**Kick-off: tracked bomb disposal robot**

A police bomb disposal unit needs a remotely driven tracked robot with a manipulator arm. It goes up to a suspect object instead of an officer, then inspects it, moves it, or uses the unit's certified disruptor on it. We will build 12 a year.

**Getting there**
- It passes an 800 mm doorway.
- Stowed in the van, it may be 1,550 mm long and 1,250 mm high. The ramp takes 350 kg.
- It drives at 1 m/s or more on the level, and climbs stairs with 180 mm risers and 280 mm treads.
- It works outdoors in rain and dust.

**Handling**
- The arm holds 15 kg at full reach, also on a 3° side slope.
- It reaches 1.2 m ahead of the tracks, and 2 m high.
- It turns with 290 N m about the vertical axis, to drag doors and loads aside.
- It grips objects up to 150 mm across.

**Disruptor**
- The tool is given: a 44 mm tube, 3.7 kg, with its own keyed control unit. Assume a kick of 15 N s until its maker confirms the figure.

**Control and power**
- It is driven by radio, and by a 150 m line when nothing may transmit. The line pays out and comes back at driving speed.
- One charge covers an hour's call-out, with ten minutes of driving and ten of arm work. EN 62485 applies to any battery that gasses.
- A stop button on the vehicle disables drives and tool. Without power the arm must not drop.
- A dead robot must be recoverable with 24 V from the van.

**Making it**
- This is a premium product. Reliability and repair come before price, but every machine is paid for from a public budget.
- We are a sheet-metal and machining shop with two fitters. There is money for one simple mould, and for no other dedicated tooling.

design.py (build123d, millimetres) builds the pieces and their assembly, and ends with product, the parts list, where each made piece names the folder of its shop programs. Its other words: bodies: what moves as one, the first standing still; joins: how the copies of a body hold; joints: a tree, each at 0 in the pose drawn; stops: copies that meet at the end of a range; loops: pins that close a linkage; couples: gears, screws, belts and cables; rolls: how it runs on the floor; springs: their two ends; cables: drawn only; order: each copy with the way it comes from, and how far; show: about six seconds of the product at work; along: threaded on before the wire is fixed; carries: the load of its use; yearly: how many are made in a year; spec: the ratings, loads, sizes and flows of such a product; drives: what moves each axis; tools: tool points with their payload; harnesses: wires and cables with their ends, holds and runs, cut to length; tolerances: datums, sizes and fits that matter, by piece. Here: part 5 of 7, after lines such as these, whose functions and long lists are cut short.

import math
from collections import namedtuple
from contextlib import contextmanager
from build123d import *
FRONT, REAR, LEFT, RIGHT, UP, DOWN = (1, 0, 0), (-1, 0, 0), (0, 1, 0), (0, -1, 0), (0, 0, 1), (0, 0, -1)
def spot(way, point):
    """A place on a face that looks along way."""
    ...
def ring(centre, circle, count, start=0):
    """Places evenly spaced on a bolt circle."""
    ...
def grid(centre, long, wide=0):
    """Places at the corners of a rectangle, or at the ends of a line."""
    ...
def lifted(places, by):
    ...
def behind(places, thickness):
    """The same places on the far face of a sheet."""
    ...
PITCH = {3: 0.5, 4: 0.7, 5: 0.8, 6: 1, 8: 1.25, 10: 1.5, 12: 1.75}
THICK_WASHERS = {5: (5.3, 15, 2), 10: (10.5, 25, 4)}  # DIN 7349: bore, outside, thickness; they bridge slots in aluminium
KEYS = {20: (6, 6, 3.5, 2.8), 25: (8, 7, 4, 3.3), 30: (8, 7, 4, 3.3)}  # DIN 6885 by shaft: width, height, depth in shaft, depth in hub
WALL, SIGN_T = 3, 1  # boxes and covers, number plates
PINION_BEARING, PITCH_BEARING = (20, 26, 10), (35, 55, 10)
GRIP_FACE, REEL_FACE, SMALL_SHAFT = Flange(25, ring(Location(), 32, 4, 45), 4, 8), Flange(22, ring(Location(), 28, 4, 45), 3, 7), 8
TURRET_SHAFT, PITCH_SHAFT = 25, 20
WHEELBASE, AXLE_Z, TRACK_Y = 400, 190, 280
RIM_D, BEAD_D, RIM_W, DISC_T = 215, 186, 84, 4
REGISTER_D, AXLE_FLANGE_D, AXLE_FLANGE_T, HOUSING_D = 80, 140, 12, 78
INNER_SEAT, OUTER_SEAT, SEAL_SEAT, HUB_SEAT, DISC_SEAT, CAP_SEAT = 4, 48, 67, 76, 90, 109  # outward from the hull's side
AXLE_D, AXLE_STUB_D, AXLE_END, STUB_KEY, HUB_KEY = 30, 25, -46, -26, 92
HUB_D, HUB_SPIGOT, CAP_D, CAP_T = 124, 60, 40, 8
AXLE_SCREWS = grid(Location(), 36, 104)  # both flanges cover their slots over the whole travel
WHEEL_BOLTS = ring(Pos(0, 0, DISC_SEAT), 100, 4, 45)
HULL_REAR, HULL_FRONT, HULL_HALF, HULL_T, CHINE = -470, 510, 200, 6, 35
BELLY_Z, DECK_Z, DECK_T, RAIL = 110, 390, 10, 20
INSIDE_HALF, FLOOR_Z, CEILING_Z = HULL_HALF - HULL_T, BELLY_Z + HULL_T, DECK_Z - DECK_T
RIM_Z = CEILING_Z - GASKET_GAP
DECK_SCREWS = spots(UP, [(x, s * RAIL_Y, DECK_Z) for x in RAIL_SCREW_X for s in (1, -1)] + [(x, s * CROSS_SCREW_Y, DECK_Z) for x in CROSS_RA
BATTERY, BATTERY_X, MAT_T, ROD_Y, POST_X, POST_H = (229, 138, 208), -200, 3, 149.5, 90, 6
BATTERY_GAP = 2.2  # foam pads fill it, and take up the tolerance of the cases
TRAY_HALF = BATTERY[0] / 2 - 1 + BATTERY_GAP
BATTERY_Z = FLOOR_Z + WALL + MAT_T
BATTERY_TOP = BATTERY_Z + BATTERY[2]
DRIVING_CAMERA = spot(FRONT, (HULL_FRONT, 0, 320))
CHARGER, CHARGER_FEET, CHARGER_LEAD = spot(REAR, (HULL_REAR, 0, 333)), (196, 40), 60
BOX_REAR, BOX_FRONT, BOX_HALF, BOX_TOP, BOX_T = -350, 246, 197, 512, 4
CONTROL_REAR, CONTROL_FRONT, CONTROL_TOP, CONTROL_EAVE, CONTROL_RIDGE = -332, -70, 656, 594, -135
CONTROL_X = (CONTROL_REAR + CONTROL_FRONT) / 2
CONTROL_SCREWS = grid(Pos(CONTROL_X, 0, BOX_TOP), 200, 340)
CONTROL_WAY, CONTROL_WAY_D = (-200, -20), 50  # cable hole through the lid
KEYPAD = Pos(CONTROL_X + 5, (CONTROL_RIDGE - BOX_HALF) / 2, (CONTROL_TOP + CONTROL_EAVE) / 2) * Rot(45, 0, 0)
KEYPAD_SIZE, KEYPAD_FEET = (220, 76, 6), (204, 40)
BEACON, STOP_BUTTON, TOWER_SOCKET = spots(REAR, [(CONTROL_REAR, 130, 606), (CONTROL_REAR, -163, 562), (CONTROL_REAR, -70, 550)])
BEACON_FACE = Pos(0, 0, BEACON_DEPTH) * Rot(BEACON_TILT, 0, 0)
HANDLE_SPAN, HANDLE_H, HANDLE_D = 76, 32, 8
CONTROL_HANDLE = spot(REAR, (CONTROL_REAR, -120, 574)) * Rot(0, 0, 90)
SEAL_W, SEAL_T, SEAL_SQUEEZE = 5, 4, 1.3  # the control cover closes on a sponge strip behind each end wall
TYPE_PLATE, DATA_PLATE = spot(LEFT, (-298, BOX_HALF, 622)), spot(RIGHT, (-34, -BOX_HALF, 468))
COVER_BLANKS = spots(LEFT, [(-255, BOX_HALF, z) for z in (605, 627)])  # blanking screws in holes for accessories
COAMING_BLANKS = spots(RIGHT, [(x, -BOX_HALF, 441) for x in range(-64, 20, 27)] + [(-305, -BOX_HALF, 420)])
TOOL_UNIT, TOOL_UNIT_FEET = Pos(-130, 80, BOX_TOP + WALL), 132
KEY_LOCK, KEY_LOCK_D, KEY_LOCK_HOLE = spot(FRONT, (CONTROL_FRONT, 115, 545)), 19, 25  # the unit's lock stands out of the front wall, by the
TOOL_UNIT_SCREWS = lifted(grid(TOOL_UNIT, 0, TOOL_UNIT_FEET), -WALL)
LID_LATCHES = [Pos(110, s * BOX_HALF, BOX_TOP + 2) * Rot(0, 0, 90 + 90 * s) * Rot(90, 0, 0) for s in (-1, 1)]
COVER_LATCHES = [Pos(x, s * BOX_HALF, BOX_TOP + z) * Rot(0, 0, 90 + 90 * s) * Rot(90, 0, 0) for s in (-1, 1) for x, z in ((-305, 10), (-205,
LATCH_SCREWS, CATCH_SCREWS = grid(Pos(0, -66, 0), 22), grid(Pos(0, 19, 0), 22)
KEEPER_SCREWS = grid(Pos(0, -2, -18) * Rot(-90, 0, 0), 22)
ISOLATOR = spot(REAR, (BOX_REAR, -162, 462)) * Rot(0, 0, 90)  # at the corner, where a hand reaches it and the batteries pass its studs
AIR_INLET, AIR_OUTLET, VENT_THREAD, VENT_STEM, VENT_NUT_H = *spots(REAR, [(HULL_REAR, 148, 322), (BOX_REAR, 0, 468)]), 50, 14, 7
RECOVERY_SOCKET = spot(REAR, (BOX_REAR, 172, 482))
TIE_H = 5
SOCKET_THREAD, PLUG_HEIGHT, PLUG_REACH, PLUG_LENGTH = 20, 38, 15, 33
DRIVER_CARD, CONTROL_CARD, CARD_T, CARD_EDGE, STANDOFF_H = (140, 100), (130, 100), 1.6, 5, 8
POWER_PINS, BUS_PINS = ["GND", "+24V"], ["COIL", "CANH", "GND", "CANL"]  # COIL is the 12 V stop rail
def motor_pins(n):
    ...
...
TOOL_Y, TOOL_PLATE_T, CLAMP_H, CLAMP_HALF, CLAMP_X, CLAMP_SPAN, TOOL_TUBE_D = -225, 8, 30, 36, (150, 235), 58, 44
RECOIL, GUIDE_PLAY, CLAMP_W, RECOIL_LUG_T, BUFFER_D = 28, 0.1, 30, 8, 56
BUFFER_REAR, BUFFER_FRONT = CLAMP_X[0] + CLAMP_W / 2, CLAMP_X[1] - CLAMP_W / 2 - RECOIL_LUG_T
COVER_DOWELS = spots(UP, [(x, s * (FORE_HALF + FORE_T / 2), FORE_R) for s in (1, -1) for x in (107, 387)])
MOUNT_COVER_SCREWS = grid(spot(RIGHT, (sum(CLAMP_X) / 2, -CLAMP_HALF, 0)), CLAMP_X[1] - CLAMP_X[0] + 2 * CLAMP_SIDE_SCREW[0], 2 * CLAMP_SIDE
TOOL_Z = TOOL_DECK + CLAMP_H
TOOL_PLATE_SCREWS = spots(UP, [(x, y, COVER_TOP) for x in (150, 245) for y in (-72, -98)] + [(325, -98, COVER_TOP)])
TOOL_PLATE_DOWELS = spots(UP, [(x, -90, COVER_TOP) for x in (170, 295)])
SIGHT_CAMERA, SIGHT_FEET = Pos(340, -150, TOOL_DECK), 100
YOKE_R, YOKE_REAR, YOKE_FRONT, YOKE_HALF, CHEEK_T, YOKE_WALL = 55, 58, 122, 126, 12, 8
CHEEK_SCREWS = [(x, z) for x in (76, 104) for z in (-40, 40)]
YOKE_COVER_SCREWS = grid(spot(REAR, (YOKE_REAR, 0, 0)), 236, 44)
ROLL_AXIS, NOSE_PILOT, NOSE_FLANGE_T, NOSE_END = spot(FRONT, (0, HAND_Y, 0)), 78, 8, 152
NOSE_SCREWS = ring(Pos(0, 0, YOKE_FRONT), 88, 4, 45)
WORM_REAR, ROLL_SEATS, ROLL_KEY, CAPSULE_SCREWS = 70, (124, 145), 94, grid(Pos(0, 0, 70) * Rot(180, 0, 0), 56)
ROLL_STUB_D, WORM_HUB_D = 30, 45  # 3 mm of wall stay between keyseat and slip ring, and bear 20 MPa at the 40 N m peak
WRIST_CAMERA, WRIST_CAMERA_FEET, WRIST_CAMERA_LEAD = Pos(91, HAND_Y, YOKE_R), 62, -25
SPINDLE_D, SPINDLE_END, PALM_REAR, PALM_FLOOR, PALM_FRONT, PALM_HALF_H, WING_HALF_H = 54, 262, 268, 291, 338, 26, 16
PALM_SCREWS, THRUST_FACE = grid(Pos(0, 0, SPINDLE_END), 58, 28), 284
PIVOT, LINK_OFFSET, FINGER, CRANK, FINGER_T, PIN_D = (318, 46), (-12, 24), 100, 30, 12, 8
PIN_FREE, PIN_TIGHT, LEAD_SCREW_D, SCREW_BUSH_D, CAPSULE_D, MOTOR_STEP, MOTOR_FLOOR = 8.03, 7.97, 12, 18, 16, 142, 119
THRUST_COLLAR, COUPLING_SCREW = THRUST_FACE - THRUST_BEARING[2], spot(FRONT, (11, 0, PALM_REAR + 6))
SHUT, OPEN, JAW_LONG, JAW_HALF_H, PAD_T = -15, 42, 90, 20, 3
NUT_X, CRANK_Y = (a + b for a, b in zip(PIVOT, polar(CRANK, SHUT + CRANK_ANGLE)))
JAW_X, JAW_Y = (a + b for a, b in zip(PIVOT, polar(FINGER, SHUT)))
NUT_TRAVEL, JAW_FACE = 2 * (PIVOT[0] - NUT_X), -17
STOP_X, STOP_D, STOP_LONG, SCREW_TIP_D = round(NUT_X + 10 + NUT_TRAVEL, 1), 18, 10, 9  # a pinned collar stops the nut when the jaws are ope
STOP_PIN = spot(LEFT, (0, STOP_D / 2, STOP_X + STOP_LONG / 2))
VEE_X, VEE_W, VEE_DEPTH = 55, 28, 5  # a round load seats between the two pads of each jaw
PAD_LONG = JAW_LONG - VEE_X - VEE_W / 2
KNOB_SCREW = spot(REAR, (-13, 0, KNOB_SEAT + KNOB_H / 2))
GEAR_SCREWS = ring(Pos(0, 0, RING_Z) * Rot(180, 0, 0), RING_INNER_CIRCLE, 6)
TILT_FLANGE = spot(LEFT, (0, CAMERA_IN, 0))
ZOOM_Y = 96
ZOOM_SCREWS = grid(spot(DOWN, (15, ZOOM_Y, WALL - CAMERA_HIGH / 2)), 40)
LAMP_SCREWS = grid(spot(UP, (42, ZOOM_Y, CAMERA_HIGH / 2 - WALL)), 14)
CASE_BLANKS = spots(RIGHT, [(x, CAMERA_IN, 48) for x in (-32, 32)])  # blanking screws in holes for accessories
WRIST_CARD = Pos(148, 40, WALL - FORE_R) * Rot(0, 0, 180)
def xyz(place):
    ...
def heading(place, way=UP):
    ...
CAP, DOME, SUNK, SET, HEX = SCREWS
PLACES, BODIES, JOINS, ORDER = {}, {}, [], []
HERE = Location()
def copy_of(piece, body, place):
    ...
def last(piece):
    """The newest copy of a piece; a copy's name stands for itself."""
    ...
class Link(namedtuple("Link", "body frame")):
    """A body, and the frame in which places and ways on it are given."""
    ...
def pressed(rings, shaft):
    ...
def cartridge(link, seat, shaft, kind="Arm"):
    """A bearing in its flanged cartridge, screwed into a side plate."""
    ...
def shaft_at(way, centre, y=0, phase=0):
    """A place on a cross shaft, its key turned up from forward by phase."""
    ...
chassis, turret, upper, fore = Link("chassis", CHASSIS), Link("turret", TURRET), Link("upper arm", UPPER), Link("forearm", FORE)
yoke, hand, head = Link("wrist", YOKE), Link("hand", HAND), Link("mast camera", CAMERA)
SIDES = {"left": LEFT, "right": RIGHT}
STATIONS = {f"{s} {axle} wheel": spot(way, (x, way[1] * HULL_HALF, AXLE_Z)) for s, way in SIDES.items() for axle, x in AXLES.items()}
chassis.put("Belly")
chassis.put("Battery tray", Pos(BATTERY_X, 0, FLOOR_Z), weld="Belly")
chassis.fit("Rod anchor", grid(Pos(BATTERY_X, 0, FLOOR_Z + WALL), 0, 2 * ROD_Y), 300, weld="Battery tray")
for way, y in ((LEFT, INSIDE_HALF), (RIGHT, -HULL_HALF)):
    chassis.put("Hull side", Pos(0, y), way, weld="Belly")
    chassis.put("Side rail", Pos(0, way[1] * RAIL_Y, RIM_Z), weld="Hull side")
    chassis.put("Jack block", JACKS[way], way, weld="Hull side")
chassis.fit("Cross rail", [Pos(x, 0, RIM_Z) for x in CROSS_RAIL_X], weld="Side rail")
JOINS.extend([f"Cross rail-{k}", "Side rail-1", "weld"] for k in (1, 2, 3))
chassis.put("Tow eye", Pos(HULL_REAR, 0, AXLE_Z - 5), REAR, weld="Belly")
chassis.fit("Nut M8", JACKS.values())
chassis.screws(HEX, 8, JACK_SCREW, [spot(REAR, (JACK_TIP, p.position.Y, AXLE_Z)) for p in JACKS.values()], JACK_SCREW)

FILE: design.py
for name, place in STATIONS.items():
    station, wheel = chassis.at(place), chassis.at(place, name)
    up = -heading(place)[1]
    station.at(Pos(0, 0, -HULL_T)).motor("Wheel", wheel.at(Pos(0, 0, -HULL_T)), [(0, 0, -32), (0, 60 * up, 0), (20, 0, 0), (0, 300 * up, 0)])
    with station.group(f"{name} axle", travel=100):
        station.put("Axle housing")
        races = [station.bearing("Axle", OUTER_SEAT, name, UP, "Axle housing")]
        station.put("Axle seal", Pos(0, 0, SEAL_SEAT), press="Axle housing")
        wheel.put("Axle")
        wheel.put("Bearing spacer", way=DOWN)
        pressed(races + [station.bearing("Axle", INNER_SEAT, name, DOWN, "Axle housing")], "Axle")
        wheel.put("Axle lock nut", Pos(0, 0, INNER_SEAT), DOWN)
        wheel.key(AXLE_STUB_D, STUB_KEY, 32)
        wheel.key(AXLE_D, HUB_KEY, 25)
    station.screws(HEX, 8, 30, AXLE_SCREWS, AXLE_FLANGE_T)  # a flat spanner reaches them between hull and tyre
    wheel.put("Wheel hub")
    wheel.put("Hub cap", Pos(0, 0, CAP_SEAT))
    wheel.screws(SUNK, 10, 25, [Pos(0, 0, CAP_SEAT)], CAP_T)

# Battery mat, charger and driving camera
chassis.put("Battery mat", Pos(BATTERY_X, 0, FLOOR_Z + WALL), glue="Battery tray")
chassis.fit("Battery pad", [spot(way, (BATTERY_X - way[0] * TRAY_HALF, 0, FLOOR_Z + 19)) for way in (FRONT, REAR)], 20, glue="Battery tray")
chassis.fit("Breather", [AIR_INLET])
chassis.fit("Breather nut", behind([AIR_INLET], HULL_T), 20)
chassis.fit("Charger", [CHARGER])
chassis.screws(CAP, 5, 10, grid(CHARGER, *CHARGER_FEET), 3)
chassis.fit("Driving camera", [DRIVING_CAMERA])
chassis.screws(CAP, 4, 10, grid(DRIVING_CAMERA, 76), 3)
HULL_OPEN = last("Cap screw M4x10")  # the hull's leads are laid and tied now, and drawn up through the deck as it is lowered

# Deck with the slewing drive and the electrics
plinth = chassis.at(PLINTH)
pinion = chassis.at(TURRET_MOTOR * Rot(0, 0, PINION_ANGLE + 180), "slew pinion")
chassis.put("Deck gasket")
chassis.fit("Gasket stop", lifted(DECK_SCREWS, RIM_Z - DECK_Z))
with chassis.group("deck", travel=400):
    chassis.put("Deck")
    for piece in ("Left coaming", "Right coaming", "Connector wall"):
        chassis.put(piece, weld="Deck")
    JOINS.extend([["Left coaming-1", "Right coaming-1", "weld"], ["Connector wall-1", "Left coaming-1", "weld"], ["Connector wall-1", "Right coaming-1", "weld"]])
    chassis.at(TURRET_MOTOR).motor("Turret", pinion)
    chassis.screws(SUNK, 6, 20, ring(TURRET_MOTOR, TURRET_CIRCLE, 4, 10), DECK_T)
    pinion.key(TURRET_SHAFT, PINION_SEAT + PINION_LONG / 2, PINION_KEY, TWIN)
    pinion.put("Slew pinion", Pos(0, 0, PINION_SEAT))
    plinth.put("Plinth")
    plinth.screws(CAP, 10, 30, PLINTH_SCREWS, DECK_T)
    with plinth.group("ring plate"):  # it finds its place on the pinion's shaft, and its two seats set the backlash
        plinth.put("Ring plate")
        plinth.put("Pinion bearing", Pos(*PINION_AT, PLINTH_TOP + NEEDLE_SEAT - PINION_BEARING[2]), DOWN, press="Ring plate")
    plinth.screws(HEX, 12, 40, PLINTH_BOLTS)
    with plinth.group("slewing ring"):
        plinth.unit({"Slewing outer ring": plinth.at(Pos(0, 0, RING_Z)), "Slewing inner ring": turret.at(Pos(0, 0, RING_Z))})
        turret.put("Slew gear", way=DOWN)
        turret.screws(CAP, 8, 45, GEAR_SCREWS, RING_Z - GEAR_Z - 10)
    plinth.screws(CAP, 8, 30, ring(Pos(0, 0, RING_TOP - 8.6), RING_OUTER_CIRCLE, 12, 10))
    plinth.unit({"Slip ring stator": plinth, "Slip ring rotor": turret}, DOWN)
    plinth.screws(CAP, 4, 12, ring(spot(DOWN, (0, 0, CEILING_Z)), SLIP_RING_CIRCLE, 3), 4)
    chassis.fit("Deck grommet", DECK_WAYS, snap="Deck")
    for place in (LEFT_CARD, RIGHT_CARD, SLEW_CARD):
        chassis.card("Driver card", place, "Deck")
    chassis.card("Controller card", MAIN_CARD, "Deck", CONTROL_CARD)
    DECK_ON_BENCH = last("Cap screw M3x6")
chassis.screws(CAP, 6, 20, DECK_SCREWS)

# Batteries and switchgear
BAR_TOP = Pos(BATTERY_X, 0, BATTERY_TOP + PLATE_T)
first, second = grid(Pos(BATTERY_X, 0, BATTERY_Z), 0, BATTERY[1] + BATTERY_GAP)
chassis.put("Battery", first, travel=450)
chassis.fit("Battery pad", [spot(LEFT, (BATTERY_X, -BATTERY_GAP / 2, BATTERY_Z + BATTERY[2] / 2))], 20, glue="Battery")
chassis.put("Battery", second, travel=450)
chassis.fit("Battery rod", lifted(grid(BAR_TOP, 0, 2 * ROD_Y), 16), 300)
chassis.put("Battery bar", Pos(BATTERY_X, 0, BATTERY_TOP))
chassis.fit("Washer M8", grid(BAR_TOP, 0, 2 * ROD_Y))
chassis.fit("Nut M8", lifted(grid(BAR_TOP, 0, 2 * ROD_Y), 1.6))
chassis.put("Post fuse", POST_FUSE)
chassis.fit("Nut M6", lifted([POST_FUSE], LUG_RING_T))
BATTERIES_IN = last("Nut M6")  # the plug's leads are bolted on now, and the link last; the plug goes in when the hatch is wired
chassis.fit("Nut M6", grid(Pos(BATTERY_X, 0, BATTERY_TOP + POST_H + LUG_RING_T), 2 * POST_X, BATTERY[1] + BATTERY_GAP)[1:])
with chassis.group("battery hatch"):
    chassis.put("Battery hatch")
    chassis.put("Battery socket", BATTERY_SOCKET)
    chassis.screws(CAP, 5, 40, grid(BATTERY_SOCKET, *BATTERY_SOCKET_FEET), BATTERY_SOCKET_SIZE[2])
    for piece, place, feet in (("Fuse block", FUSE_BLOCK, FUSE_BLOCK_FEET), ("Contactor", CONTACTOR, CONTACTOR_FEET), ("Main fuse", MAIN_FUSE, MAIN_FUSE_FEET)):
        chassis.put(piece, place)
        chassis.screws(CAP, 5, 10, grid(place, *feet), 4)
    for place in (CHARGER_FUSE, CONTROL_FUSE):
        chassis.put("Branch fuse", place)
        chassis.screws(CAP, 4, 10, grid(place, *BRANCH_FUSE_FEET), 4)
chassis.screws(CAP, 5, 16, HATCH_SCREWS, HATCH_T)
chassis.fit("Breather", [AIR_OUTLET])
chassis.fit("Breather nut", behind([AIR_OUTLET], BOX_T), 20)
chassis.fit("Recovery socket", [RECOVERY_SOCKET])
chassis.fit("Isolator", [ISOLATOR])
chassis.screws(DOME, 4, 8, grid(ISOLATOR, 60), 4)
DECK_READY = last("Button screw M4x8")
chassis.fit("Data plate", [DATA_PLATE], glue="Right coaming")
chassis.screws(DOME, 4, 6, COAMING_BLANKS)

# Lid and control box
with chassis.group("deck lid"):
    chassis.put("Deck lid")
    chassis.put("Lid gasket", way=DOWN, glue="Deck lid")
    for place in LID_LATCHES:
        chassis.put("Lid keeper", place)
    chassis.screws(DOME, 4, 6, [latch * p for latch in LID_LATCHES for p in KEEPER_SCREWS], 2)
    chassis.put("Control tray")
    chassis.screws(DOME, 4, 8, CONTROL_SCREWS, WALL)
    for x, way in ((CONTROL_REAR + WALL, FRONT), (CONTROL_FRONT - WALL - SEAL_T, REAR)):
        chassis.put("Cover seal", Pos(x, 0), way, 40, glue="Control tray")
    chassis.fit("Bow handle", [CONTROL_HANDLE])
    chassis.screws(DOME, 4, 10, behind(grid(CONTROL_HANDLE, HANDLE_SPAN), WALL))
    chassis.sockets([TOWER_SOCKET])
    chassis.fit("Lock grommet", [KEY_LOCK], snap="Control tray")
    chassis.put("Tool control unit", TOOL_UNIT, [(-30, 0, 0), (0, 0, 300)])
    chassis.screws(DOME, 4, 12, TOOL_UNIT_SCREWS, WALL + 5)
    chassis.unit({"Beacon": chassis.at(BEACON), "Beacon lens": chassis.at(BEACON * BEACON_FACE)}, REAR, 60)
    chassis.fit("Stop button", [STOP_BUTTON])
    chassis.fit("Panel nut", behind([BEACON, STOP_BUTTON], WALL))
chassis.put("Lid grommet", Pos(*CONTROL_WAY, BOX_TOP), snap="Deck lid")
chassis.fit("Straight plug", [TOWER_SOCKET])
with chassis.group("control cover"):
    chassis.put("Control cover")
    chassis.fit("Keypad", [KEYPAD])
    chassis.screws(DOME, 4, 10, grid(KEYPAD, *KEYPAD_FEET), KEYPAD_SIZE[2])
    chassis.fit("Cover catch", COVER_LATCHES)
    chassis.screws(DOME, 4, 6, [latch * p for latch in COVER_LATCHES for p in CATCH_SCREWS], 2)
    chassis.fit("Side number plate", [spot(RIGHT, (CONTROL_X + 5, -BOX_HALF, 565))], glue="Control cover")
    chassis.fit("Type plate", [TYPE_PLATE], glue="Control cover")
    chassis.screws(DOME, 4, 6, COVER_BLANKS)
for place in LID_LATCHES + COVER_LATCHES:
    chassis.at(place).put("Latch", way=[(0, 3, 0), (0, 0, 60)])
chassis.screws(DOME, 4, 6, [latch * p for latch in LID_LATCHES + COVER_LATCHES for p in LATCH_SCREWS], 2)

# Rear box and tower
with chassis.group("rear box", [(0, 0, 8), (-300, 0, 0)]):
    chassis.put("Rear hood")
    chassis.fit("Clinch nut", behind(TOWER_SCREWS, WALL), 300, press="Rear hood")
    chassis.put("Rear wall", way=REAR, weld="Rear hood")
    chassis.put("Hood front", way=FRONT, weld="Rear hood")
    chassis.put("Rear floor", way=DOWN, weld="Rear hood")
    for y in (-110, 110):
        chassis.put("Knuckle bar", spot(LEFT, (REAR_BOX_BACK + 9, y, REAR_BOX_FLOOR - 6)), DOWN, weld="Rear floor")
    chassis.fit("Rear number plate", [spot(REAR, (REAR_BOX_BACK, 0, 436))], glue="Rear wall")
chassis.screws(DOME, 6, 10, HOOD_FEET + FLOOR_FEET, WALL)

with chassis.group("tower"):
    chassis.put("Tower foot")
    for piece in ("Tower front", "Tower cheek", "Tower web"):
        chassis.put(piece, weld="Tower foot")
    JOINS.extend([copy, "Tower front-1", "weld"] for copy in ("Tower cheek-1", "Tower web-1"))
    chassis.put("Belt guard", way=RIGHT, weld="Tower web")
    chassis.put("Tower bridge", weld="Tower cheek")
    JOINS.append(["Tower bridge-1", "Tower web-1", "weld"])
    chassis.put("Boom lug", weld="Tower bridge")
    chassis.put("Left shelf", weld="Tower cheek")
chassis.screws(CAP, 6, 16, TOWER_SCREWS, TOWER_T)
reel, reel_drive = chassis.at(REEL_AXIS, "reel"), chassis.at(shaft_at(LEFT, (REEL_X, REEL_MOTOR_Z), TOWER_WEB), "reel drive")
chassis.fit("Reel bush", [REEL_AXIS], 20, press="Tower web")
chassis.fit("Reel bush", [shaft_at(RIGHT, (REEL_X, REEL_Z), TOWER_LEFT - TOWER_T)], 20, press="Tower cheek")
chassis.at(REEL_MOTOR).motor("Reel", reel_drive.at(Rot(0, 180, 0)), [(0, 0, -22), (-200, 0, 0)])
chassis.at(REEL_MOTOR).screws(SUNK, 3, 12, REEL_FACE.screws, TOWER_T)
reel.unit({"Spool outlet": chassis.at(REEL_AXIS), "Fibre spool": reel}, REAR)
chassis.at(REEL_AXIS).screws(CAP, 4, 12, OUTLET_SCREWS, TOWER_T)
guide = chassis.at(LEVEL_WIND * Pos(0, 0, WIND_MIDDLE), "fibre guide")
chassis.unit({"Level wind": chassis.at(LEVEL_WIND), "Fibre guide": guide}, REAR)
chassis.at(LEVEL_WIND).screws(CAP, 4, 12, WIND_SCREWS, TOWER_T)
reel.put("Reel shaft")
reel.put("Reel knob")
reel.screws(SET, 5, 8, [spot(REAR, (-13, 0, 128)), KNOB_SCREW])
for link in (reel, reel_drive):
    with link.group(f"{link.body} pulley", DOWN):
        link.put("Pulley", Pos(0, 0, BELT_Y - TOWER_WEB))
        link.screws(SET, 5, 8, [spot(REAR, (-11, 0, BELT_Y - TOWER_WEB + 11))])
chassis.put("Reel belt", shaft_at(LEFT, (REEL_X, (REEL_Z + REEL_MOTOR_Z) / 2), BELT_Y), "wound")  # stretched over the pulleys
chassis.fit("Blanking plug", [GUARD_PLUG], snap="Belt guard")
chassis.fit("Cover post", lifted(CASE_POSTS, -80), 100)
chassis.put("Belt cover", way=RIGHT)
chassis.screws(DOME, 5, 10, CASE_POSTS[:2], WALL)
chassis.put("Radio pod", way=RIGHT)
chassis.fit("Tower marker", [spot(REAR, (POD_LINE[0][0], POD_Y - POD_DEPTH / 2, 772))], glue="Radio pod")
chassis.screws(DOME, 5, 16, CASE_POSTS[2:], WALL + POD_FLOOR)
chassis.fit("Grommet", [POD_WAY], snap="Radio pod")
chassis.fit("Grommet", [TOWER_WAY], 30, snap="Tower front")
for piece, place in (("Data radio", DATA_RADIO), ("Video radio", VIDEO_RADIO)):
    chassis.fit(piece, [place], 40)
    chassis.screws(DOME, 4, 10, grid(place, RADIO_FEET), 5)
chassis.put("Pod lid", way=RIGHT)
chassis.screws(DOME, 4, 8, POD_SCREWS, HOOD_T)
chassis.put("Right shelf")
chassis.screws(DOME, 4, 12, SHELF_SCREWS, SHELF_T)
chassis.put("Long whip", LONG_WHIP)
chassis.put("Short whip", SHORT_WHIP)
chassis.fit("Nut M10", behind([LONG_WHIP, SHORT_WHIP], SHELF_T))
with chassis.group("fibre boom", REAR):  # it can be swung out when its screw is slackened, and is drawn fixed
    chassis.put("Boom knuckle", shaft_at(RIGHT, (BOOM_X, BOOM_TOP), BOOM_Y))
    chassis.put("Boom tube", Pos(BOOM_X, BOOM_Y), DOWN, weld="Boom knuckle")
    chassis.put("Boom collar", Pos(BOOM_X, BOOM_Y, FIBRE_EYE_Z), DOWN, glue="Boom tube")
    chassis.put("Fibre bell", Pos(BOOM_X, BOOM_Y, BOOM_END), DOWN, glue="Boom tube")
chassis.screws(CAP, 8, 30, [shaft_at(RIGHT, (BOOM_X, BOOM_TOP), BOOM_Y - KNUCKLE_W / 2)], TOWER_T)
chassis.put("Fibre plug", Pos(BOOM_X, BOOM_Y, BOOM_END), DOWN, 100, press="Fibre bell")

# Turret
with turret.group("turntable"):
    turret.put("Turntable")
    turret.put("Ring skirt", way=DOWN, glue="Turntable")
turret.screws(CAP, 8, 25, ring(Pos(0, 0, TABLE_FLOOR), RING_INNER_CIRCLE, 12))
turret.fit("Rotor bush", ring(Pos(0, 0, TABLE_FLOOR - ROTOR_BUSH[2]), ROTOR_CIRCLE, 2), press="Turntable")
pressed(["Rotor bush-1", "Rotor bush-2"], "Slip ring rotor")
turret.put("Arm base")
turret.screws(CAP, 10, 50, BASE_BOLTS, BASE_TOP - BASE_Z - 18)
with turret.group("left stanchion"):
    turret.put("Left stanchion")
    turret.put("Cable duct", way=RIGHT, weld="Left stanchion")
    turret.sockets(DUCT_SOCKETS)
turret.dowels(12, 24, LEFT_DOWELS, "Arm base")
turret.screws(SUNK, 10, 30, LEFT_FOOT, STANCHION_T)

# Upper arm with the shoulder and elbow drives
elbow_drive = upper.at(ELBOW_MOTOR * Rot(0, 0, -ELBOW_MOTOR_PHASE), "elbow drive")
counter = {way: upper.at(shaft_at(way, COUNTER_AT, 0, COUNTER_PHASE), "countershaft") for way in (LEFT, RIGHT)}
elbow = {way: fore.at(shaft_at(way, (0, 0))) for way in (LEFT, RIGHT)}
shoulder = turret.at(shaft_at(LEFT, (0, SHOULDER_Z), BEAM_HALF + PLATE_T))
with upper.group("upper arm", [(0, -10, 0), (0, 0, 500)]):
    upper.put("Left beam plate")
    for piece in ("Root skin", "Beam top", "Beam belly"):
        upper.put(piece, way=RIGHT, weld="Left beam plate")
    upper.put("Root bulkhead", way=RIGHT, weld="Root skin")
    upper.put("Right beam plate", way=RIGHT, weld="Beam top")
    upper.put("Root step", way=RIGHT, weld="Right beam plate")
    upper.put("Root plate", way=RIGHT, weld="Root skin")
    JOINS.extend([["Right beam plate-1", "Beam belly-1", "weld"], ["Root step-1", "Root plate-1", "weld"], ["Root step-1", "Root skin-1", "weld"]])
    upper.at(SHOULDER_MOTOR).motor("Shoulder", shoulder, UP)
    upper.at(SHOULDER_MOTOR).screws(CAP, 8, 25, SHOULDER_SCREWS, SHOULDER_FLANGE[1] - SHOULDER_SINK)
    with elbow_drive.group("elbow drive", DOWN):
        upper.at(ELBOW_MOTOR).motor("Elbow", elbow_drive)
        elbow_drive.key(SHAFT_D, PLATE_T + BEAM_HALF / 2, 45, TWIN)
        elbow_drive.put("Drive sprocket", Pos(0, 0, PLATE_T + 1))
        elbow_drive.screws(SET, 6, 8, [spot(LEFT, (0, SHAFT_D / 2, PLATE_T + 1 + SPROCKET_SCREW_Z))], 8)
    upper.at(ELBOW_MOTOR).screws(CAP, 8, 20, ELBOW_MOTOR_SCREWS, ELBOW_FLANGE[1])
    upper.put("Chain shoe", SHOE, [(0, 0, SHOE_TRAVEL - 2), (-550, 0, 0)])
    upper.fit("Washer M10", lifted([SHOE], PLATE_T))
    upper.screws(DOME, 10, 25, [SHOE], PLATE_T + 2)
    with upper.group("neck shoe", REAR):
        upper.put("Neck shoe", NECK_SHOE * Pos(0, 0, -HOOD_T))
        upper.fit("Slot cover", lifted([NECK_SHOE], -HOOD_T))
    for place, washer, thickness in zip(NECK_SHOE_SCREWS, ("Small washer", "Thick washer M10"), (1.6, THICK_WASHERS[10][2])):
        upper.fit(washer, lifted([NECK_SHOE * place], PLATE_T))
        upper.screws(DOME, 10, 30, [NECK_SHOE * place], PLATE_T + thickness)
    races = [cartridge(upper, NECK_SEATS[0], "countershaft", "Neck")]
    counter[LEFT].put("Shim ring", Pos(0, 0, NECK_IN - 2), DOWN)
    for link in counter.values():
        upper.at(HERE, link.body).put("Counter sprocket", UPPER.inverse() * link.frame, REAR)
    with counter[LEFT].group("countershaft", DOWN):
        counter[LEFT].put("Countershaft")
        counter[LEFT].key(SHAFT_D, 0, 80, TWIN)
    counter[RIGHT].put("Shim ring", Pos(0, 0, NECK_IN - 2))
    pressed(races + [cartridge(upper, NECK_SEATS[1], "countershaft", "Neck")], "Countershaft")
    races = [cartridge(upper, NECK_SEATS[3], "forearm", "Neck")]
    elbow[RIGHT].put("Shim ring", Pos(0, 0, NECK_IN - 2), REAR)
    elbow[RIGHT].put("Elbow sprocket", Pos(0, 0, -ELBOW_COLLAR), REAR)
    with elbow[LEFT].group("elbow shaft"):
        elbow[LEFT].put("Elbow shaft")
        elbow[LEFT].key(SHAFT_D, ELBOW_KEY, 63, TWIN)
    pressed(races + [cartridge(upper, NECK_SEATS[2], "forearm", "Neck")], "Elbow shaft")
    upper.put("Beam chain", way="wound")  # each chain is fed round its sprockets and closed by a riveted outer link, as strong as the rest
    upper.put("Neck chain", way="wound")
    upper.fit("Chain cover", [CHAIN_HATCH])
    upper.at(CHAIN_HATCH).screws(DOME, 4, 8, CHAIN_HATCH_SCREWS, HOOD_T)
    with upper.group("neck hood"):
        upper.put("Neck hood")
        upper.fit("Bow handle", [NECK_HANDLE])
        upper.screws(DOME, 4, 8, behind(grid(NECK_HANDLE, HANDLE_SPAN), HOOD_T))
    upper.screws(DOME, 4, 8, HOOD_SCREWS, HOOD_T)
    for link in elbow.values():
        link.key(SHAFT_D, BARREL_KEY, 40, TWIN)
        link.put("Elbow hub")
    cartridge(upper, ROOT_SEAT, "turret")
    upper.sockets(BEAM_SOCKETS)
    with upper.group("root cover", RIGHT):
        upper.put("Root cover")
        upper.sockets(ROOT_SOCKETS)
    upper.screws(DOME, 5, 12, ROOT_COVER_SCREWS, SKIN_T)
shoulder.screws(SUNK, 10, 30, OUTPUT_SCREWS, STANCHION_T)
turret.put("Right stanchion", way=RIGHT)
turret.dowels(12, 24, RIGHT_DOWELS, "Arm base")
turret.screws(SUNK, 10, 30, RIGHT_FOOT, STANCHION_T)
turret.fit("Trunnion", [TRUNNION])
turret.at(TRUNNION).screws(SUNK, 6, 16, TRUNNION_SCREWS, 6)

# Forearm with the wrist pitch drive
pitch_drive = fore.at(PITCH_MOTOR * Rot(0, 0, PITCH_MOTOR_PHASE), "pitch drive")
wrist = {way: yoke.at(shaft_at(way, (0, 0))) for way in (LEFT, RIGHT)}
with fore.group("forearm"):
    fore.put("Forearm skin")
    fore.put("Cover rail", weld="Forearm skin")
    fore.put("Left forearm plate", way=LEFT, weld="Forearm skin")
    fore.put("Right forearm plate", way=RIGHT, weld="Forearm skin")
    fore.dowels(4, 16, COVER_DOWELS[:2], "Left forearm plate", 16 - COVER_T)
    fore.dowels(4, 16, COVER_DOWELS[2:], "Right forearm plate", 16 - COVER_T)
    races = [cartridge(fore, WRIST_SEATS[1], "wrist")]
    out_of_nose = [(0, 0, -5), (-120, 0, 0), (0, 200, 0)]
    wrist[RIGHT].put("Shim ring", Pos(0, 0, FORE_OUT - PLATE_T - 2), out_of_nose)
    wrist[RIGHT].put("Wrist sprocket", Pos(0, 0, -WRIST_COLLAR), out_of_nose)
    with wrist[LEFT].group("wrist shaft"):
        wrist[LEFT].put("Wrist shaft")
        wrist[LEFT].key(SHAFT_D, WRIST_COLLAR - 13.5, 25)
    pressed(races + [cartridge(fore, WRIST_SEATS[0], "wrist")], "Wrist shaft")
    with fore.group("pitch drive"):
        fore.put("Pitch mount")
        fore.at(PITCH_MOTOR).motor("Pitch", pitch_drive)
        fore.screws(SUNK, 5, 16, ring(PITCH_MOTOR, PITCH_CIRCLE, 4, 45), MOUNT_T)
        pitch_drive.key(PITCH_SHAFT, PITCH_SEAT + PITCH_HUB / 2, 25, TWIN)
        fore.dowels(4, 16, BRIDGE_DOWELS, "Pitch mount")
        with pitch_drive.group("pitch bridge"):
            fore.put("Pitch bridge")
            races = [fore.at(PITCH_MOTOR).bearing("Pitch", PITCH_FACE - BRIDGE_Y, "pitch drive", DOWN, "Pitch bridge")]
            pitch_drive.put("Pitch sprocket", Pos(0, 0, PITCH_SEAT), DOWN)
            pressed(races, "Pitch sprocket")
    fore.fit("Thick washer M5", lifted(MOUNT_SCREWS, FORE_T))
    fore.screws(CAP, 5, 35, MOUNT_SCREWS, FORE_T + THICK_WASHERS[5][2])
    fore.put("Wrist chain", way="wound")
    fore.card("Driver card", WRIST_CARD, "Forearm skin")
    fore.sockets(FORE_SOCKETS + [WRIST_SOCKET])
for k, link in enumerate(elbow.values(), 1):
    link.fit("Dowel 8x20", lifted(BARREL_DOWELS, FORE_T - 20), 30, press=f"Elbow hub-{k}")
    link.screws(CAP, 8, 20, BARREL_SCREWS, FORE_T)

# Wrist
nose, spindle = yoke.at(ROLL_AXIS), yoke.at(ROLL_AXIS, "hand")
grip_screw, grip_nut = nose.at(HERE, "grip screw"), hand.at(Pos(NUT_X, 0), "grip nut")
for link in wrist.values():
    link.put("Cheek key", Pos(SHAFT_D / 2 - KEYS[SHAFT_D][2], 0, CHEEK_KEY), FRONT, 12)
wrist[RIGHT].put("Right wrist cheek")
with yoke.group("wrist", FRONT):
    yoke.put("Wrist housing")
    nose.unit({"Roll gearbox": nose, "Roll motor": nose, "Roll worm wheel": spindle}, DOWN)
    with nose.group("roll spindle"):
        nose.put("Roll nose")
        races = [nose.bearing("Roll", ROLL_SEATS[1], "hand", UP, "Roll nose")]
        spindle.put("Roll spindle")
        spindle.put("Roll spacer", way=DOWN)
        pressed(races + [nose.bearing("Roll", ROLL_SEATS[0], "hand", DOWN, "Roll nose")], "Roll spindle")
        spindle.put("Spindle lock nut", Pos(0, 0, ROLL_SEATS[0]), DOWN)
        spindle.key(ROLL_STUB_D, ROLL_KEY, 25)
    nose.screws(CAP, 5, 25, NOSE_SCREWS, NOSE_FLANGE_T)
    with spindle.group("grip drive"):
        spindle.put("Grip motor plate")
        spindle.at(Pos(0, 0, SPINDLE_END)).motor("Grip", grip_screw.at(Pos(0, 0, SPINDLE_END)))
        spindle.screws(CAP, 4, 12, GRIP_FACE.screws, PALM_REAR)
        spindle.put("Thrust washer", Pos(0, 0, PALM_REAR))
        grip_screw.put("Lead screw")
        grip_screw.screws(SET, 5, 8, [COUPLING_SCREW])
    spindle.unit({"Thrust bearing race": grip_screw.at(Pos(0, 0, THRUST_COLLAR)), "Thrust bearing cage": spindle.at(Pos(0, 0, THRUST_FACE))})
    with spindle.group("palm"):
        hand.put("Palm")
        spindle.put("Screw bush", way=DOWN, press="Palm")
    spindle.screws(CAP, 5, 35, PALM_SCREWS, PALM_FLOOR - SPINDLE_END)
    nose.unit({"Capsule stator": nose, "Capsule rotor": spindle}, DOWN)  # the grip motor's lead hangs out of the spindle's rear end, and is joined to the capsule there
    JOINS.append(["Capsule rotor-1", "Roll spindle-1", "glue"])
    nose.screws(CAP, 3, 8, CAPSULE_SCREWS, 3)
    yoke.sockets([YOKE_SOCKET])
    yoke.put("Wrist camera", WRIST_CAMERA)
    yoke.screws(DOME, 4, 8, grid(WRIST_CAMERA, 0, WRIST_CAMERA_FEET), 3)
    yoke.put("Wrist cover", way=REAR)
    yoke.screws(DOME, 4, 8, YOKE_COVER_SCREWS, HOOD_T)
wrist[LEFT].put("Left wrist cheek")
for link in wrist.values():
    link.screws(SUNK, 6, 20, [Pos(x, y, YOKE_HALF) for x, y in CHEEK_SCREWS], CHEEK_T)
    link.put("Hub cap", Pos(0, 0, YOKE_HALF + CHEEK_T))
    link.screws(SUNK, 10, 25, [Pos(0, 0, YOKE_HALF + CHEEK_T)], CAP_T)
upper.fit("Lifting eye", [LIFTING_EYE])

# Gripper
HALVES = {"left": HERE, "right": Rot(180, 0, 0)}
FINGER_AT, LINK_AT, JAW_AT = Pos(*PIVOT) * Rot(0, 0, SHUT), Pos(*PIVOT) * Pos(*LINK_OFFSET) * Rot(0, 0, SHUT), Pos(JAW_X, JAW_Y)
with hand.group("fingers", FRONT):
    grip_nut.put("Grip nut")
    for s, half in HALVES.items():
        finger = hand.at(half, f"{s} finger")
        finger.put("Finger", FINGER_AT, FRONT)
        finger.put("Crank pin", Pos(NUT_X, CRANK_Y, -12), press="Finger")
grip_screw.put("Stop collar")
grip_screw.dowels(4, STOP_D, [STOP_PIN], "Stop collar", STOP_D)
for s, half in HALVES.items():
    link, jaw = hand.at(half, f"{s} link"), hand.at(half, f"{s} jaw")
    link.put("Outer link", LINK_AT, LEFT)
    hand.at(half).fit("Palm pin", lifted([FINGER_AT, LINK_AT], -WING_HALF_H), press="Palm")
    with jaw.group(jaw.body, FRONT):
        jaw.put("Jaw", JAW_AT)
        for place in grid(JAW_AT * Pos(VEE_X, 0), VEE_W + PAD_LONG):
            jaw.put("Jaw pad", place, RIGHT, glue="Jaw")
    jaw.fit("Jaw pin", lifted([JAW_AT, JAW_AT * Pos(*LINK_OFFSET)], -JAW_HALF_H), press="Jaw")

# Forearm cover, cameras and tool
with fore.group("forearm cover"):
    fore.put("Forearm cover")
    for y in (HOOD_LEFT, HOOD_RIGHT + WALL):
        fore.put("Hood cheek", Pos(0, y), weld="Forearm cover")
    fore.put("Camera hood", weld="Hood cheek")
    JOINS.append(["Camera hood-1", "Hood cheek-1", "weld"])
    fore.put("Grip camera", GRIP_CAMERA, FRONT)
    fore.screws(CAP, 4, 12, grid(GRIP_CAMERA * Rot(180, 0, 0), 0, 30), COVER_T)
    fore.fit("Tool terminal", TERMINALS)
    fore.fit("Nut M8", behind(TERMINALS, COVER_T))
    fore.sockets([COVER_GLAND])
    fore.dowels(8, COVER_T + TOOL_PLATE_T, TOOL_PLATE_DOWELS, "Forearm cover", COVER_T)
fore.screws(SUNK, 4, 12, COVER_SCREWS, COVER_T)
fore.screws(DOME, 4, 12, REAR_COVER_SCREWS, COVER_T)
with fore.group("tool plate"):
    fore.put("Tool plate")
    fore.put("Sight camera", SIGHT_CAMERA)
    fore.screws(CAP, 6, 16, grid(SIGHT_CAMERA * Rot(180, 0, 0), SIGHT_FEET), TOOL_PLATE_T)
fore.screws(CAP, 6, 16, TOOL_PLATE_SCREWS, TOOL_PLATE_T)
cradle, tool = (fore.at(Pos(0, TOOL_Y, TOOL_Z), body) for body in ("forearm", "tool"))
rear_clamp, front_clamp = Pos(CLAMP_X[0], 0), Pos(CLAMP_X[1], 0) * Rot(0, 0, 180)
for place in (rear_clamp, front_clamp):
    cradle.put("Tool clamp", place * Rot(180, 0, 0))
tool.unit(dict.fromkeys(("Disruptor", "Disruptor tubes", "Laser sight", "Safety cap"), tool))
cradle.put("Tool clamp", front_clamp, [(0, 0, 18.5), (-50, 0, 0), (0, 0, 200)])
cradle.put("Tool clamp", rear_clamp)
cradle.screws(CAP, 6, 70, [p for x in CLAMP_X for p in grid(Pos(x, 0), 0, CLAMP_SPAN)], CLAMP_H)  # the halves close face to face, and the greased tube slides in them
cradle.put("Recoil buffer", spot(FRONT, (BUFFER_REAR, 0, 0)), "opened")
cradle.put("Mount cover", way=RIGHT)
cradle.screws(DOME, 4, 8, MOUNT_COVER_SCREWS, HOOD_T)

# Side box and mast camera
with turret.group("side box", LEFT):
    turret.put("Side box hood")
    turret.put("Mast pad", way=DOWN, weld="Side box hood")
    turret.put("Side box end", way=REAR, weld="Side box hood")
    turret.put("Side box floor", way=DOWN, weld="Side box hood")
    JOINS.append(["Side box floor-1", "Side box end-1", "weld"])
    turret.put("Side box back", way=RIGHT, weld="Side box hood")
    turret.put("Side box frame", way=LEFT, weld="Side box hood")
turret.screws(CAP, 6, 16, SIDE_BOX_SCREWS, BOX_T)
turret.card("Driver card", ARM_CARD, "Side box back")
from_the_side = [(0, 0, 30), (0, 200, 0)]
turret.put("Branch fuse", WRIST_FUSE, from_the_side)
for place in lifted(grid(WRIST_FUSE, *BRANCH_FUSE_FEET), 4):
    turret.put("Button screw M4x8", place, from_the_side)
turret.unit({"Pan base": turret.at(Pos(PAN_AT)), "Pan column": Link("pan column", PAN_HEAD), "Tilt flange": head.at(TILT_FLANGE)})
turret.screws(CAP, 5, 16, PAN_SCREWS, 6, 100)
with head.group("camera case", LEFT):
    head.put("Camera case")
    head.put("Camera back", way=LEFT, weld="Camera case")
    head.put("Camera front", way=LEFT, weld="Camera case")
    head.fit("Camera window", [spot(FRONT, (CAMERA_LONG / 2, ZOOM_Y, -15))], glue="Camera front")
    head.put("Camera shade")
    head.put("Spot lamp")
    head.screws(DOME, 4, 12, behind(LAMP_SCREWS, 0))
    head.screws(DOME, 4, 6, CASE_BLANKS)
head.screws(CAP, 4, 10, ring(TILT_FLANGE, 50, 4, 45), WALL)
head.put("Zoom camera", way=LEFT)
head.screws(DOME, 4, 8, ZOOM_SCREWS, WALL)
head.put("Camera lid", way=LEFT)
head.screws(DOME, 4, 8, CAMERA_SCREWS, HOOD_T)
turret.put("Duct cap", way=RIGHT, press="Cable duct")
turret.put("Side box lid", way=LEFT)
turret.screws(DOME, 4, 8, SIDE_LID_SCREWS, HOOD_T)

# Conduit plugs, each turned to the way its conduit leaves
ROOT_PLUGS = [p * Rot(0, 0, angle) for p, angle in zip(ROOT_SOCKETS, (20, 8))]
BEAM_PLUG, FORE_PLUG = BEAM_SOCKETS[0] * Rot(0, 0, 160), FORE_SOCKETS[0] * Rot(0, 0, 215)
WRIST_PLUG, YOKE_PLUG, COVER_PLUG = WRIST_SOCKET * Rot(0, 0, -40), YOKE_SOCKET * Rot(0, 0, -140), COVER_GLAND * Rot(0, 0, -85)
turret.fit("Straight plug", DUCT_SOCKETS, 30)
upper.fit("Straight plug", BEAM_SOCKETS[1:], 30)

fore.fit("Straight plug", FORE_SOCKETS[1:], 30)
upper.fit("Angle plug", ROOT_PLUGS + [BEAM_PLUG])
fore.fit("Angle plug", [FORE_PLUG, WRIST_PLUG], 20)
yoke.put("Angle plug", YOKE_PLUG, [(0, 12, 0), (300, 0, 0)])
fore.fit("Angle plug", [COVER_PLUG])
with fore.group("plug guard", [(0, 4, 0), (0, 0, 300)]):
    fore.put("Plug guard")
    fore.put("Guard roof", weld="Plug guard")
fore.screws(DOME, 5, 10, GUARD_SCREWS, WALL)

# Wheels and tracks
for name, place in STATIONS.items():
    wheel = chassis.at(place, name)
    wheel.unit({"Rim": wheel, "Tyre": wheel})
    wheel.screws(HEX, 12, 16, WHEEL_BOLTS, DISC_T)
for s, way in SIDES.items():
    with chassis.group(f"{s} track", "wound"):  # levered over the flat tyres, which grip it when they are pumped up
        chassis.put("Track cord", Pos(0, way[1] * TRACK_Y, AXLE_Z))
        chassis.put("Track", Pos(0, way[1] * TRACK_Y, AXLE_Z), "poured", overmould="Track cord")


# Motion

def hinge(name, on, moves, place, way=UP, limits=None, **more):
    return {"name": name, "type": "hinge", "on": on, "moves": moves, "at": xyz(place), "axis": heading(place, way), **({"range": limits} if limits else {}), **more}


def drive(joint, fixed, moving, rated, peak, speed, brake=True):
    return {"joint": joint, "by": [fixed, moving], "rated": rated, "peak": peak, "speed": speed, "brake": brake}


def belted(follows, leads, between, belt):
    return {"follows": follows, "drive": leads, "between": between, "belt": belt}


STROKE = round(NUT_TRAVEL, 1)
# The mast camera swings over the forearm's way. The controller turns it straight ahead before the arm leaves or enters its rest,
# and keeps it within 40 degrees of there while any part of the arm is level with it.
JOINTS = [
    *[hinge(name, "chassis", name, Pos(place.position), LEFT) for name, place in STATIONS.items()],
    hinge("slew", "chassis", "turret", TURRET * Pos(0, 0, RING_Z), UP, [-220, 220]),
    hinge("slew pinion", "chassis", "slew pinion", pinion.frame),
    hinge("shoulder", "turret", "upper arm", UPPER, LEFT, [0, 150], after={"pan": -PAN, "elbow": 100}),  # the forearm unfolds before the arm leans out
    hinge("elbow", "upper arm", "forearm", FORE, RIGHT, [0, 150], after={"pan": -PAN, "shoulder": 45}),  # the arm rises clear of the whips first
    hinge("countershaft", "upper arm", "countershaft", counter[RIGHT].frame),
    hinge("elbow drive", "upper arm", "elbow drive", elbow_drive.frame, DOWN),
    hinge("wrist pitch", "forearm", "wrist", YOKE, RIGHT, [-90 - WRIST, 90 - WRIST], after={"elbow": 70}),  # the hand lifts off the upper arm first
    hinge("pitch drive", "forearm", "pitch drive", pitch_drive.frame),
    hinge("wrist roll", "wrist", "hand", HAND * Pos(NOSE_END, 0), FRONT),
    hinge("grip screw", "hand", "grip screw", HAND * Pos(THRUST_FACE, 0), REAR),
    {**hinge("grip", "hand", "grip nut", grip_nut.frame, FRONT, [0, STROKE]), "type": "slide"},
    hinge("pan", "turret", "pan column", PAN_HEAD, UP, [-170, 170]),
    hinge("tilt", "pan column", "mast camera", CAMERA, RIGHT, [-60 - TILT, 90 - TILT]),
    hinge("reel", "chassis", "reel", reel.frame),
    hinge("reel drive", "chassis", "reel drive", reel_drive.frame),
    {**hinge("level wind", "chassis", "fibre guide", guide.frame, UP, [-WIND_STROKE / 2, WIND_STROKE / 2]), "type": "slide"},
    {**hinge("recoil", "forearm", "tool", tool.frame * Pos(BUFFER_FRONT, 0), REAR, [0, RECOIL]), "type": "slide"},
]
LOOPS = []
for s, half in HALVES.items():
    frame = HAND * half
    JOINTS += [hinge(f"{s} finger", "hand", f"{s} finger", frame * FINGER_AT), hinge(f"{s} link", "hand", f"{s} link", frame * LINK_AT), hinge(f"{s} jaw", f"{s} finger", f"{s} jaw", frame * JAW_AT)]
    LOOPS += [{"between": ["grip nut", f"{s} finger"], "type": "slot", "at": xyz(frame * Pos(NUT_X, CRANK_Y)), "axis": heading(frame), "along": heading(frame, LEFT)},
              {"between": [f"{s} link", f"{s} jaw"], "at": xyz(frame * JAW_AT * Pos(*LINK_OFFSET)), "axis": heading(frame)}]
COUPLES = [
    {"follows": "slew pinion", "drive": "slew", "ratio": -GEAR_TEETH / PINION_TEETH, "between": ["Slew pinion-1", "Slew gear-1"]},
    {"follows": "grip screw", "drive": "grip", "ratio": 360 / PITCH[LEAD_SCREW_D], "between": ["Lead screw-1", "Grip nut-1"]},
    belted("countershaft", "elbow", ["Counter sprocket-2", "Elbow sprocket-1"], "Neck chain-1"),
    belted("elbow drive", "countershaft", ["Drive sprocket-1", "Counter sprocket-1"], "Beam chain-1"),
    belted("pitch drive", "wrist pitch", ["Pitch sprocket-1", "Wrist sprocket-1"], "Wrist chain-1"),
    belted("reel drive", "reel", ["Pulley-2", "Pulley-1"], "Reel belt-1"),
    # the middle wheels lie in the same tracks, and are driven in step with these
    belted("left front wheel", "left rear wheel", ["Tyre-3", "Tyre-1"], "Track-1"),
    belted("right front wheel", "right rear wheel", ["Tyre-6", "Tyre-4"], "Track-2"),
]
# The controller works the centre of mass out from encoders, shoulder current and tilt sensor. A stop or a loss of power brakes with 0.4 g and no ramp,
# so full speed is given only where that lifts no wheel: stowed, the robot tips at 42 degrees forward (0.9 g) and 33 sideways. In other poses the
# controller keeps 5 degrees from tipping, and the energy of travel under half of what tips the robot. With 15 kg at full reach it tips at
# 12 degrees forward (30 J) and 9 sideways (17 J): that is 0.2 m/s on the level (7 J), 0.1 m/s on 4 degrees, and a shorter reach beyond.
# Stairs are taken at 0.1 m/s, front uphill both ways, and only with shoulder and elbow at 150: on 38 degrees the weight then acts
# 305 mm ahead of the rear axle, more than the 292 mm between nosings. With the arm stowed it is 90 mm, and the controller stops at 20 degrees of pitch.
DRIVES = [  # each peak is the driver's current limit
    *[drive(name, f"Wheel gearhead-{k}", f"Wheel output-{k}", 40, 75, 400) for k, name in enumerate(STATIONS, 1)],
    drive("slew", "Turret gearhead-1", "Turret output-1", 290, 450, 19),  # 103 x 3 x 0.95; 15 kg at full reach on a 10 degree slope asks 117
    drive("shoulder", "Shoulder reducer-1", "Shoulder output-1", 780, 1200, 15),  # 15 kg at full reach asks 690, and speeding up 75
    drive("elbow", "Elbow reducer-1", "Elbow output-1", 420, 600, 15),  # 400 x 13 / 11 x 0.89; it asks 270 and 25, and 60 kg close in 360
    drive("wrist pitch", "Pitch gearhead-1", "Pitch output-1", 117, 160, 17),  # 84 x 19 / 13 x 0.96; it asks 85 and 5
    drive("wrist roll", "Roll gearbox-1", "Roll worm wheel-1", 20, 40, 42, False),
    drive("grip", "Grip gearhead-1", "Grip output-1", 2400, 3600, 3.2, False),  # 2.7 N m on a greased M12 screw, which locks itself; at the peak the jaws grip with 490 to 640 N
    drive("pan", "Pan base-1", "Pan column-1", 6, 10, 40, False),
    drive("tilt", "Pan column-1", "Tilt flange-1", 6, 10, 30, False),
    drive("reel", "Reel gearhead-1", "Reel output-1", 0.7, 0.8, 1980, False),  # 1.36 m/s on the bare 79 mm core; the belt slips at the peak
    drive("level wind", "Level wind-1", "Fibre guide-1", 30, 50, 20, False),  # the controller moves it 2 mm for each turn of the reel, 11 mm/s at most
]
SHOW = [
    {"move": {"roll": 300, "reel": 270, "level wind": 1.5, "shoulder": 70, "elbow": 70, "pan": 30, "tilt": -45, "grip": 24}, "seconds": 2},
    {"move": {"slew": 20, "shoulder": 130, "elbow": 85, "wrist pitch": -20, "pan": 0}, "seconds": 1.5},
    {"move": {"grip": 6}, "seconds": 1},
    {"move": {"roll": 100, "reel": 90, "level wind": 0.5, "slew": -35, "shoulder": 85, "elbow": 80, "wrist pitch": 15, "wrist roll": 90, "tilt": -20}, "seconds": 2},
]


# Wiring
# 24 V battery, 200 A post fuse against shorts, plug, 150 A slow fuse, 35 mm2 silicone leads (163 A): charger (10 A fuse); behind the isolator the controller card (10 A fuse, 5 A on the card),
# and through the contactor the fuse block. The wheels draw 102 A rated and 191 A at their peak, which the fuse holds for minutes. The controller
# keeps the sum of all drives under 200 A, and a fault blows a branch fuse long before the main one, so that radios and cameras stay live.
# 24 V drives, from the fuse block, in amps rated / peak / fuse:
#   left and right card, two ways each: 26 / 48 / 40      arm card, through the slip ring: 27 / 40 / 35
#   slew card: 18 / 28 / 25; it passes the wrist card's share on through the slip ring and the side box: 8 / 13 / 10
# Each bridge has its own blade fuse on the card, plugged to suit its motor's wire; its motor is on J4 to J6, its brake and encoder on J11 to J13:
#   left and right card: wheels 17 / 32 / 30      slew card: reel 2 / 2.3 / 3, level wind 0.3 / 0.5 / 1, turret 8 / 13 / 15
#   arm card: shoulder 17 / 26 / 25, elbow 10 / 14 / 15      wrist card: pitch, roll and grip 3 / 4.5 / 5
# Each driver card makes 5 V for its encoders, and feeds its brakes by a 3 A fuse. The recovery socket has a pair to J8 of each card on the deck, 1.5 A.
# 12 V, 3 A, from the controller: fibre converter, keypad, beacon and driving camera, and through a switch both radios, which are dead while the fibre is used.
# 12 V turret, 3 A, from the controller: four cameras and their lamps, whose video has a ground of its own; zoom and lamps are worked over the bus.
# 12 V stop rail, 3 A, from the controller through the stop button: the contactor's coil, the pan and tilt motors, the tool unit and every driver card.
# Without it, gates on each card switch the bridges off and drop the brakes before the contactor has opened, so that the brakes take the energy of travel.

CUT_LENGTHS = {  # free length of each run of a harness
    "Battery link": [123], "Battery plug": [126, 200, 128], "Battery plus": [175], "Battery minus": [280], "Fuse to isolator": [315], "Isolator to contactor": [134], "Contactor to fuses": [75],
    "Charger link": [60], "Controller link": [91], "Charger lead": [110, 250, 90, 105], "Controller supply": [300, 115, 90], "Left power A": [120], "Left power B": [120],
    "Slew power": [125, 180], "Right power B": [235], "Right power A": [225], "Contactor coil": [195, 210], "Bus to slew card": [140], "Bus to left card": [215],
    "Bus to right card": [135], "Left rear wheel lead": [280, 235, 90, 106], "Left middle wheel lead": [195, 90, 106], "Left front wheel lead": [280, 250, 90, 106],
    "Right rear wheel lead": [280, 230, 90, 106], "Right middle wheel lead": [195, 90, 106], "Right front wheel lead": [280, 255, 90, 106],
    "Turret motor lead": [265, 90, 106], "Driving camera lead": [360, 245], "Slip ring power": [210, 415, 235], "Wrist supply": [430, 225],
    "Slip ring signals": [410, 160], "Control box loom": [275, 185, 215, 210, 245, 210], "Tool line in the hull": [230, 530, 220], "Tower feed": [240, 150, 180, 430, 270, 200],
    "Recovery loom": [200, 165, 340, 185, 365], "Tower loom": [255, 320, 95, 310, 48, 150, 90, 72], "Data aerial": [145], "Video aerial": [210], "Turret loom": [240, 320, 250, 315, 190, 650],
    "Wrist feed in the turret": [200, 275, 455], "Arm motors in the turret": [145, 155, 160, 175, 365], "Mast camera loom": [115, 100], "Shoulder motor conduit": [655],
    "Shoulder feed conduit": [705], "Elbow feed conduit": [305], "Elbow tool conduit": [420], "Wrist conduit": [450], "Shoulder motor lead": [175],
    "Elbow motor lead": [160], "Wrist feed in the beam": [295, 185], "Tool feed in the beam": [290, 180], "Wrist feed in the forearm": [100, 205, 140],
    "Pitch motor lead": [47, 47, 66], "Hand motors in the forearm": [195, 210, 220, 160], "Tool feed in the forearm": [105, 180, 130, 155, 165, 140, 140, 140],
    "Sight camera lead": [100, 160], "Tool lead": [175, 100, 70], "Wrist loom": [70, 75, 125, 175], "Grip motor lead": [95],
}
SECTION = {"AWG26": 0.14, "AWG24": 0.25, "AWG22": 0.34}
HARNESSES = []
Stop = namedtuple("Stop", "name words")


def circuit(nets, size, colours, amps):
    return [(pin, net, f"{size} {colour}", amps if net.startswith(("+", "GND", "M", "BATTERY", "COIL", "BEACON", "LAMP", "FREE")) else 0.05) for pin, (net, colour) in enumerate(zip(nets, colours.split()), 1)]


def motor_circuit(n, size, amps):
    return circuit(motor_pins(n), f"{size} silicone", "red black", amps)


def brake_circuit(n):
    return [(pin, feedback_pins(n)[pin - 1], f"AWG24 silicone {colour}", 0.5) for pin, colour in ((1, "orange"), (4, "brown"))]


def together(*circuits):
    return [(pin, *wire[1:]) for pin, wire in enumerate((wire for wires in circuits for wire in wires), 1)]


def power(size, amps):
    return circuit(POWER_PINS, size, "black red", amps)


def copy_at(piece, place):
    return f"{piece}-{1 + min(range(len(PLACES[piece])), key=lambda k: (PLACES[piece][k].position - place.position).length)}"


def card_end(link, card, reference, piece="Driver card"):
    copy = copy_at(piece, link.frame * card)
    return Stop(f"{copy} {reference}", {"board": copy, "ref": reference, "keyed": "marker sleeve with the socket's number"})


def controller(reference):
    return card_end(chassis, MAIN_CARD, reference, "Controller card")


def end(link, copy, at, out, by="lead", row=None, **more):
    words = {"on": copy, "by": by, "at": xyz(link.frame * Pos(at)), "out": heading(link.frame, out), **more}
    return Stop(copy, {**words, "row": heading(link.frame, row)} if row else words)


def lug(copy, at, out, row=UP, size=6):
    return end(chassis, copy, at, out, f"ring M{size}", row)


def cups(link, socket, aside=(0, 0)):
    """The solder cups behind a panel socket."""
    return end(link.at(socket), copy_at("Panel socket", link.frame * socket), (*aside, -9), DOWN, "solder")


def plug(link, place, pins, piece="Angle plug", **more):
    at, out = ((PLUG_REACH, 0, PLUG_HEIGHT), FRONT) if piece == "Angle plug" else ((0, 0, PLUG_LENGTH), UP)
    return end(link.at(place), copy_at("Panel socket", link.frame * place), at, out, f"M23 {pins}", drawn=copy_at(piece, link.frame * place), keyed="coded insert", **more)


def tie(link, host, face, normal, along, bundle, before, opening=None):
    """Sticks a tie mount on the host, ahead of the step that puts the copy before; in a box it comes in from the side of the opening."""
    place = link.frame * Plane(face, x_dir=along, z_dir=normal).location
    copy = copy_of("Tie mount", link.body, place)
    JOINS.append([copy, host, "glue"])
    benches, way = [ORDER], {"path": [heading(place, (0, 0, 30)), heading(link.frame, Vector(opening) * 400)]} if opening else {"from": heading(place), "travel": 20}
    for bench in benches:
        benches += [step["steps"] for step in bench if "steps" in step]
        for k in [k for k, step in enumerate(bench) if before in step.get("put", [])]:
            bench.insert(k, {"put": [copy], **way})
    return Stop(copy, {"tie": copy, "at": xyz(place * Pos(0, 0, TIE_H + bundle / 2)), "along": heading(place, FRONT)})


def strap(link, copy, at, along):
    """A turn of cloth tape holds a light lead on that copy."""
    return Stop(f"tape on {copy}", {"by": "tape", "on": copy, "at": xyz(link.frame * Pos(at)), "along": heading(link.frame, along)})


def fork(link, at, along):
    return Stop("fork", {"at": xyz(link.frame * Pos(at)), "along": heading(link.frame, along)})


def cable_of(net, wire, in_sleeve):
    """Encoders and the tool pair have screened cables of their own; in a sleeve the other signals share one, and silicone wires stay single."""
    return "encoder" if wire.startswith("AWG26") else "tool" if net.startswith("TOOL") else "signals" if in_sleeve and "silicone" not in wire else None


def multicore(start, finish, wires, flexing):
    """The same wires as the cores of one cable, which is screened unless it only carries power."""
    sizes = [SECTION[wire.split()[0]] for *_, wire, _ in wires]
    screened = any(net.startswith(("CAN", "VIDEO", "TX", "ENC", "TOOL")) for net, *_ in wires)
    kind = "+".join(f"{sizes.count(size)}x{size}" for size in sorted(set(sizes), reverse=True)) + " screened" * screened + " robot" * flexing + " cable"
    cores = [[net, a.split(".")[1], b.split(".")[1], f"{wire.split()[-1]} {size} mm2", amps] for (net, a, b, wire, amps), size in zip(wires, sizes)]
    return {"kind": kind, "d": round(2.2 + 2.5 * math.sqrt(sum(sizes)), 1), "from": start.name, "to": finish.name, "cores": cores}
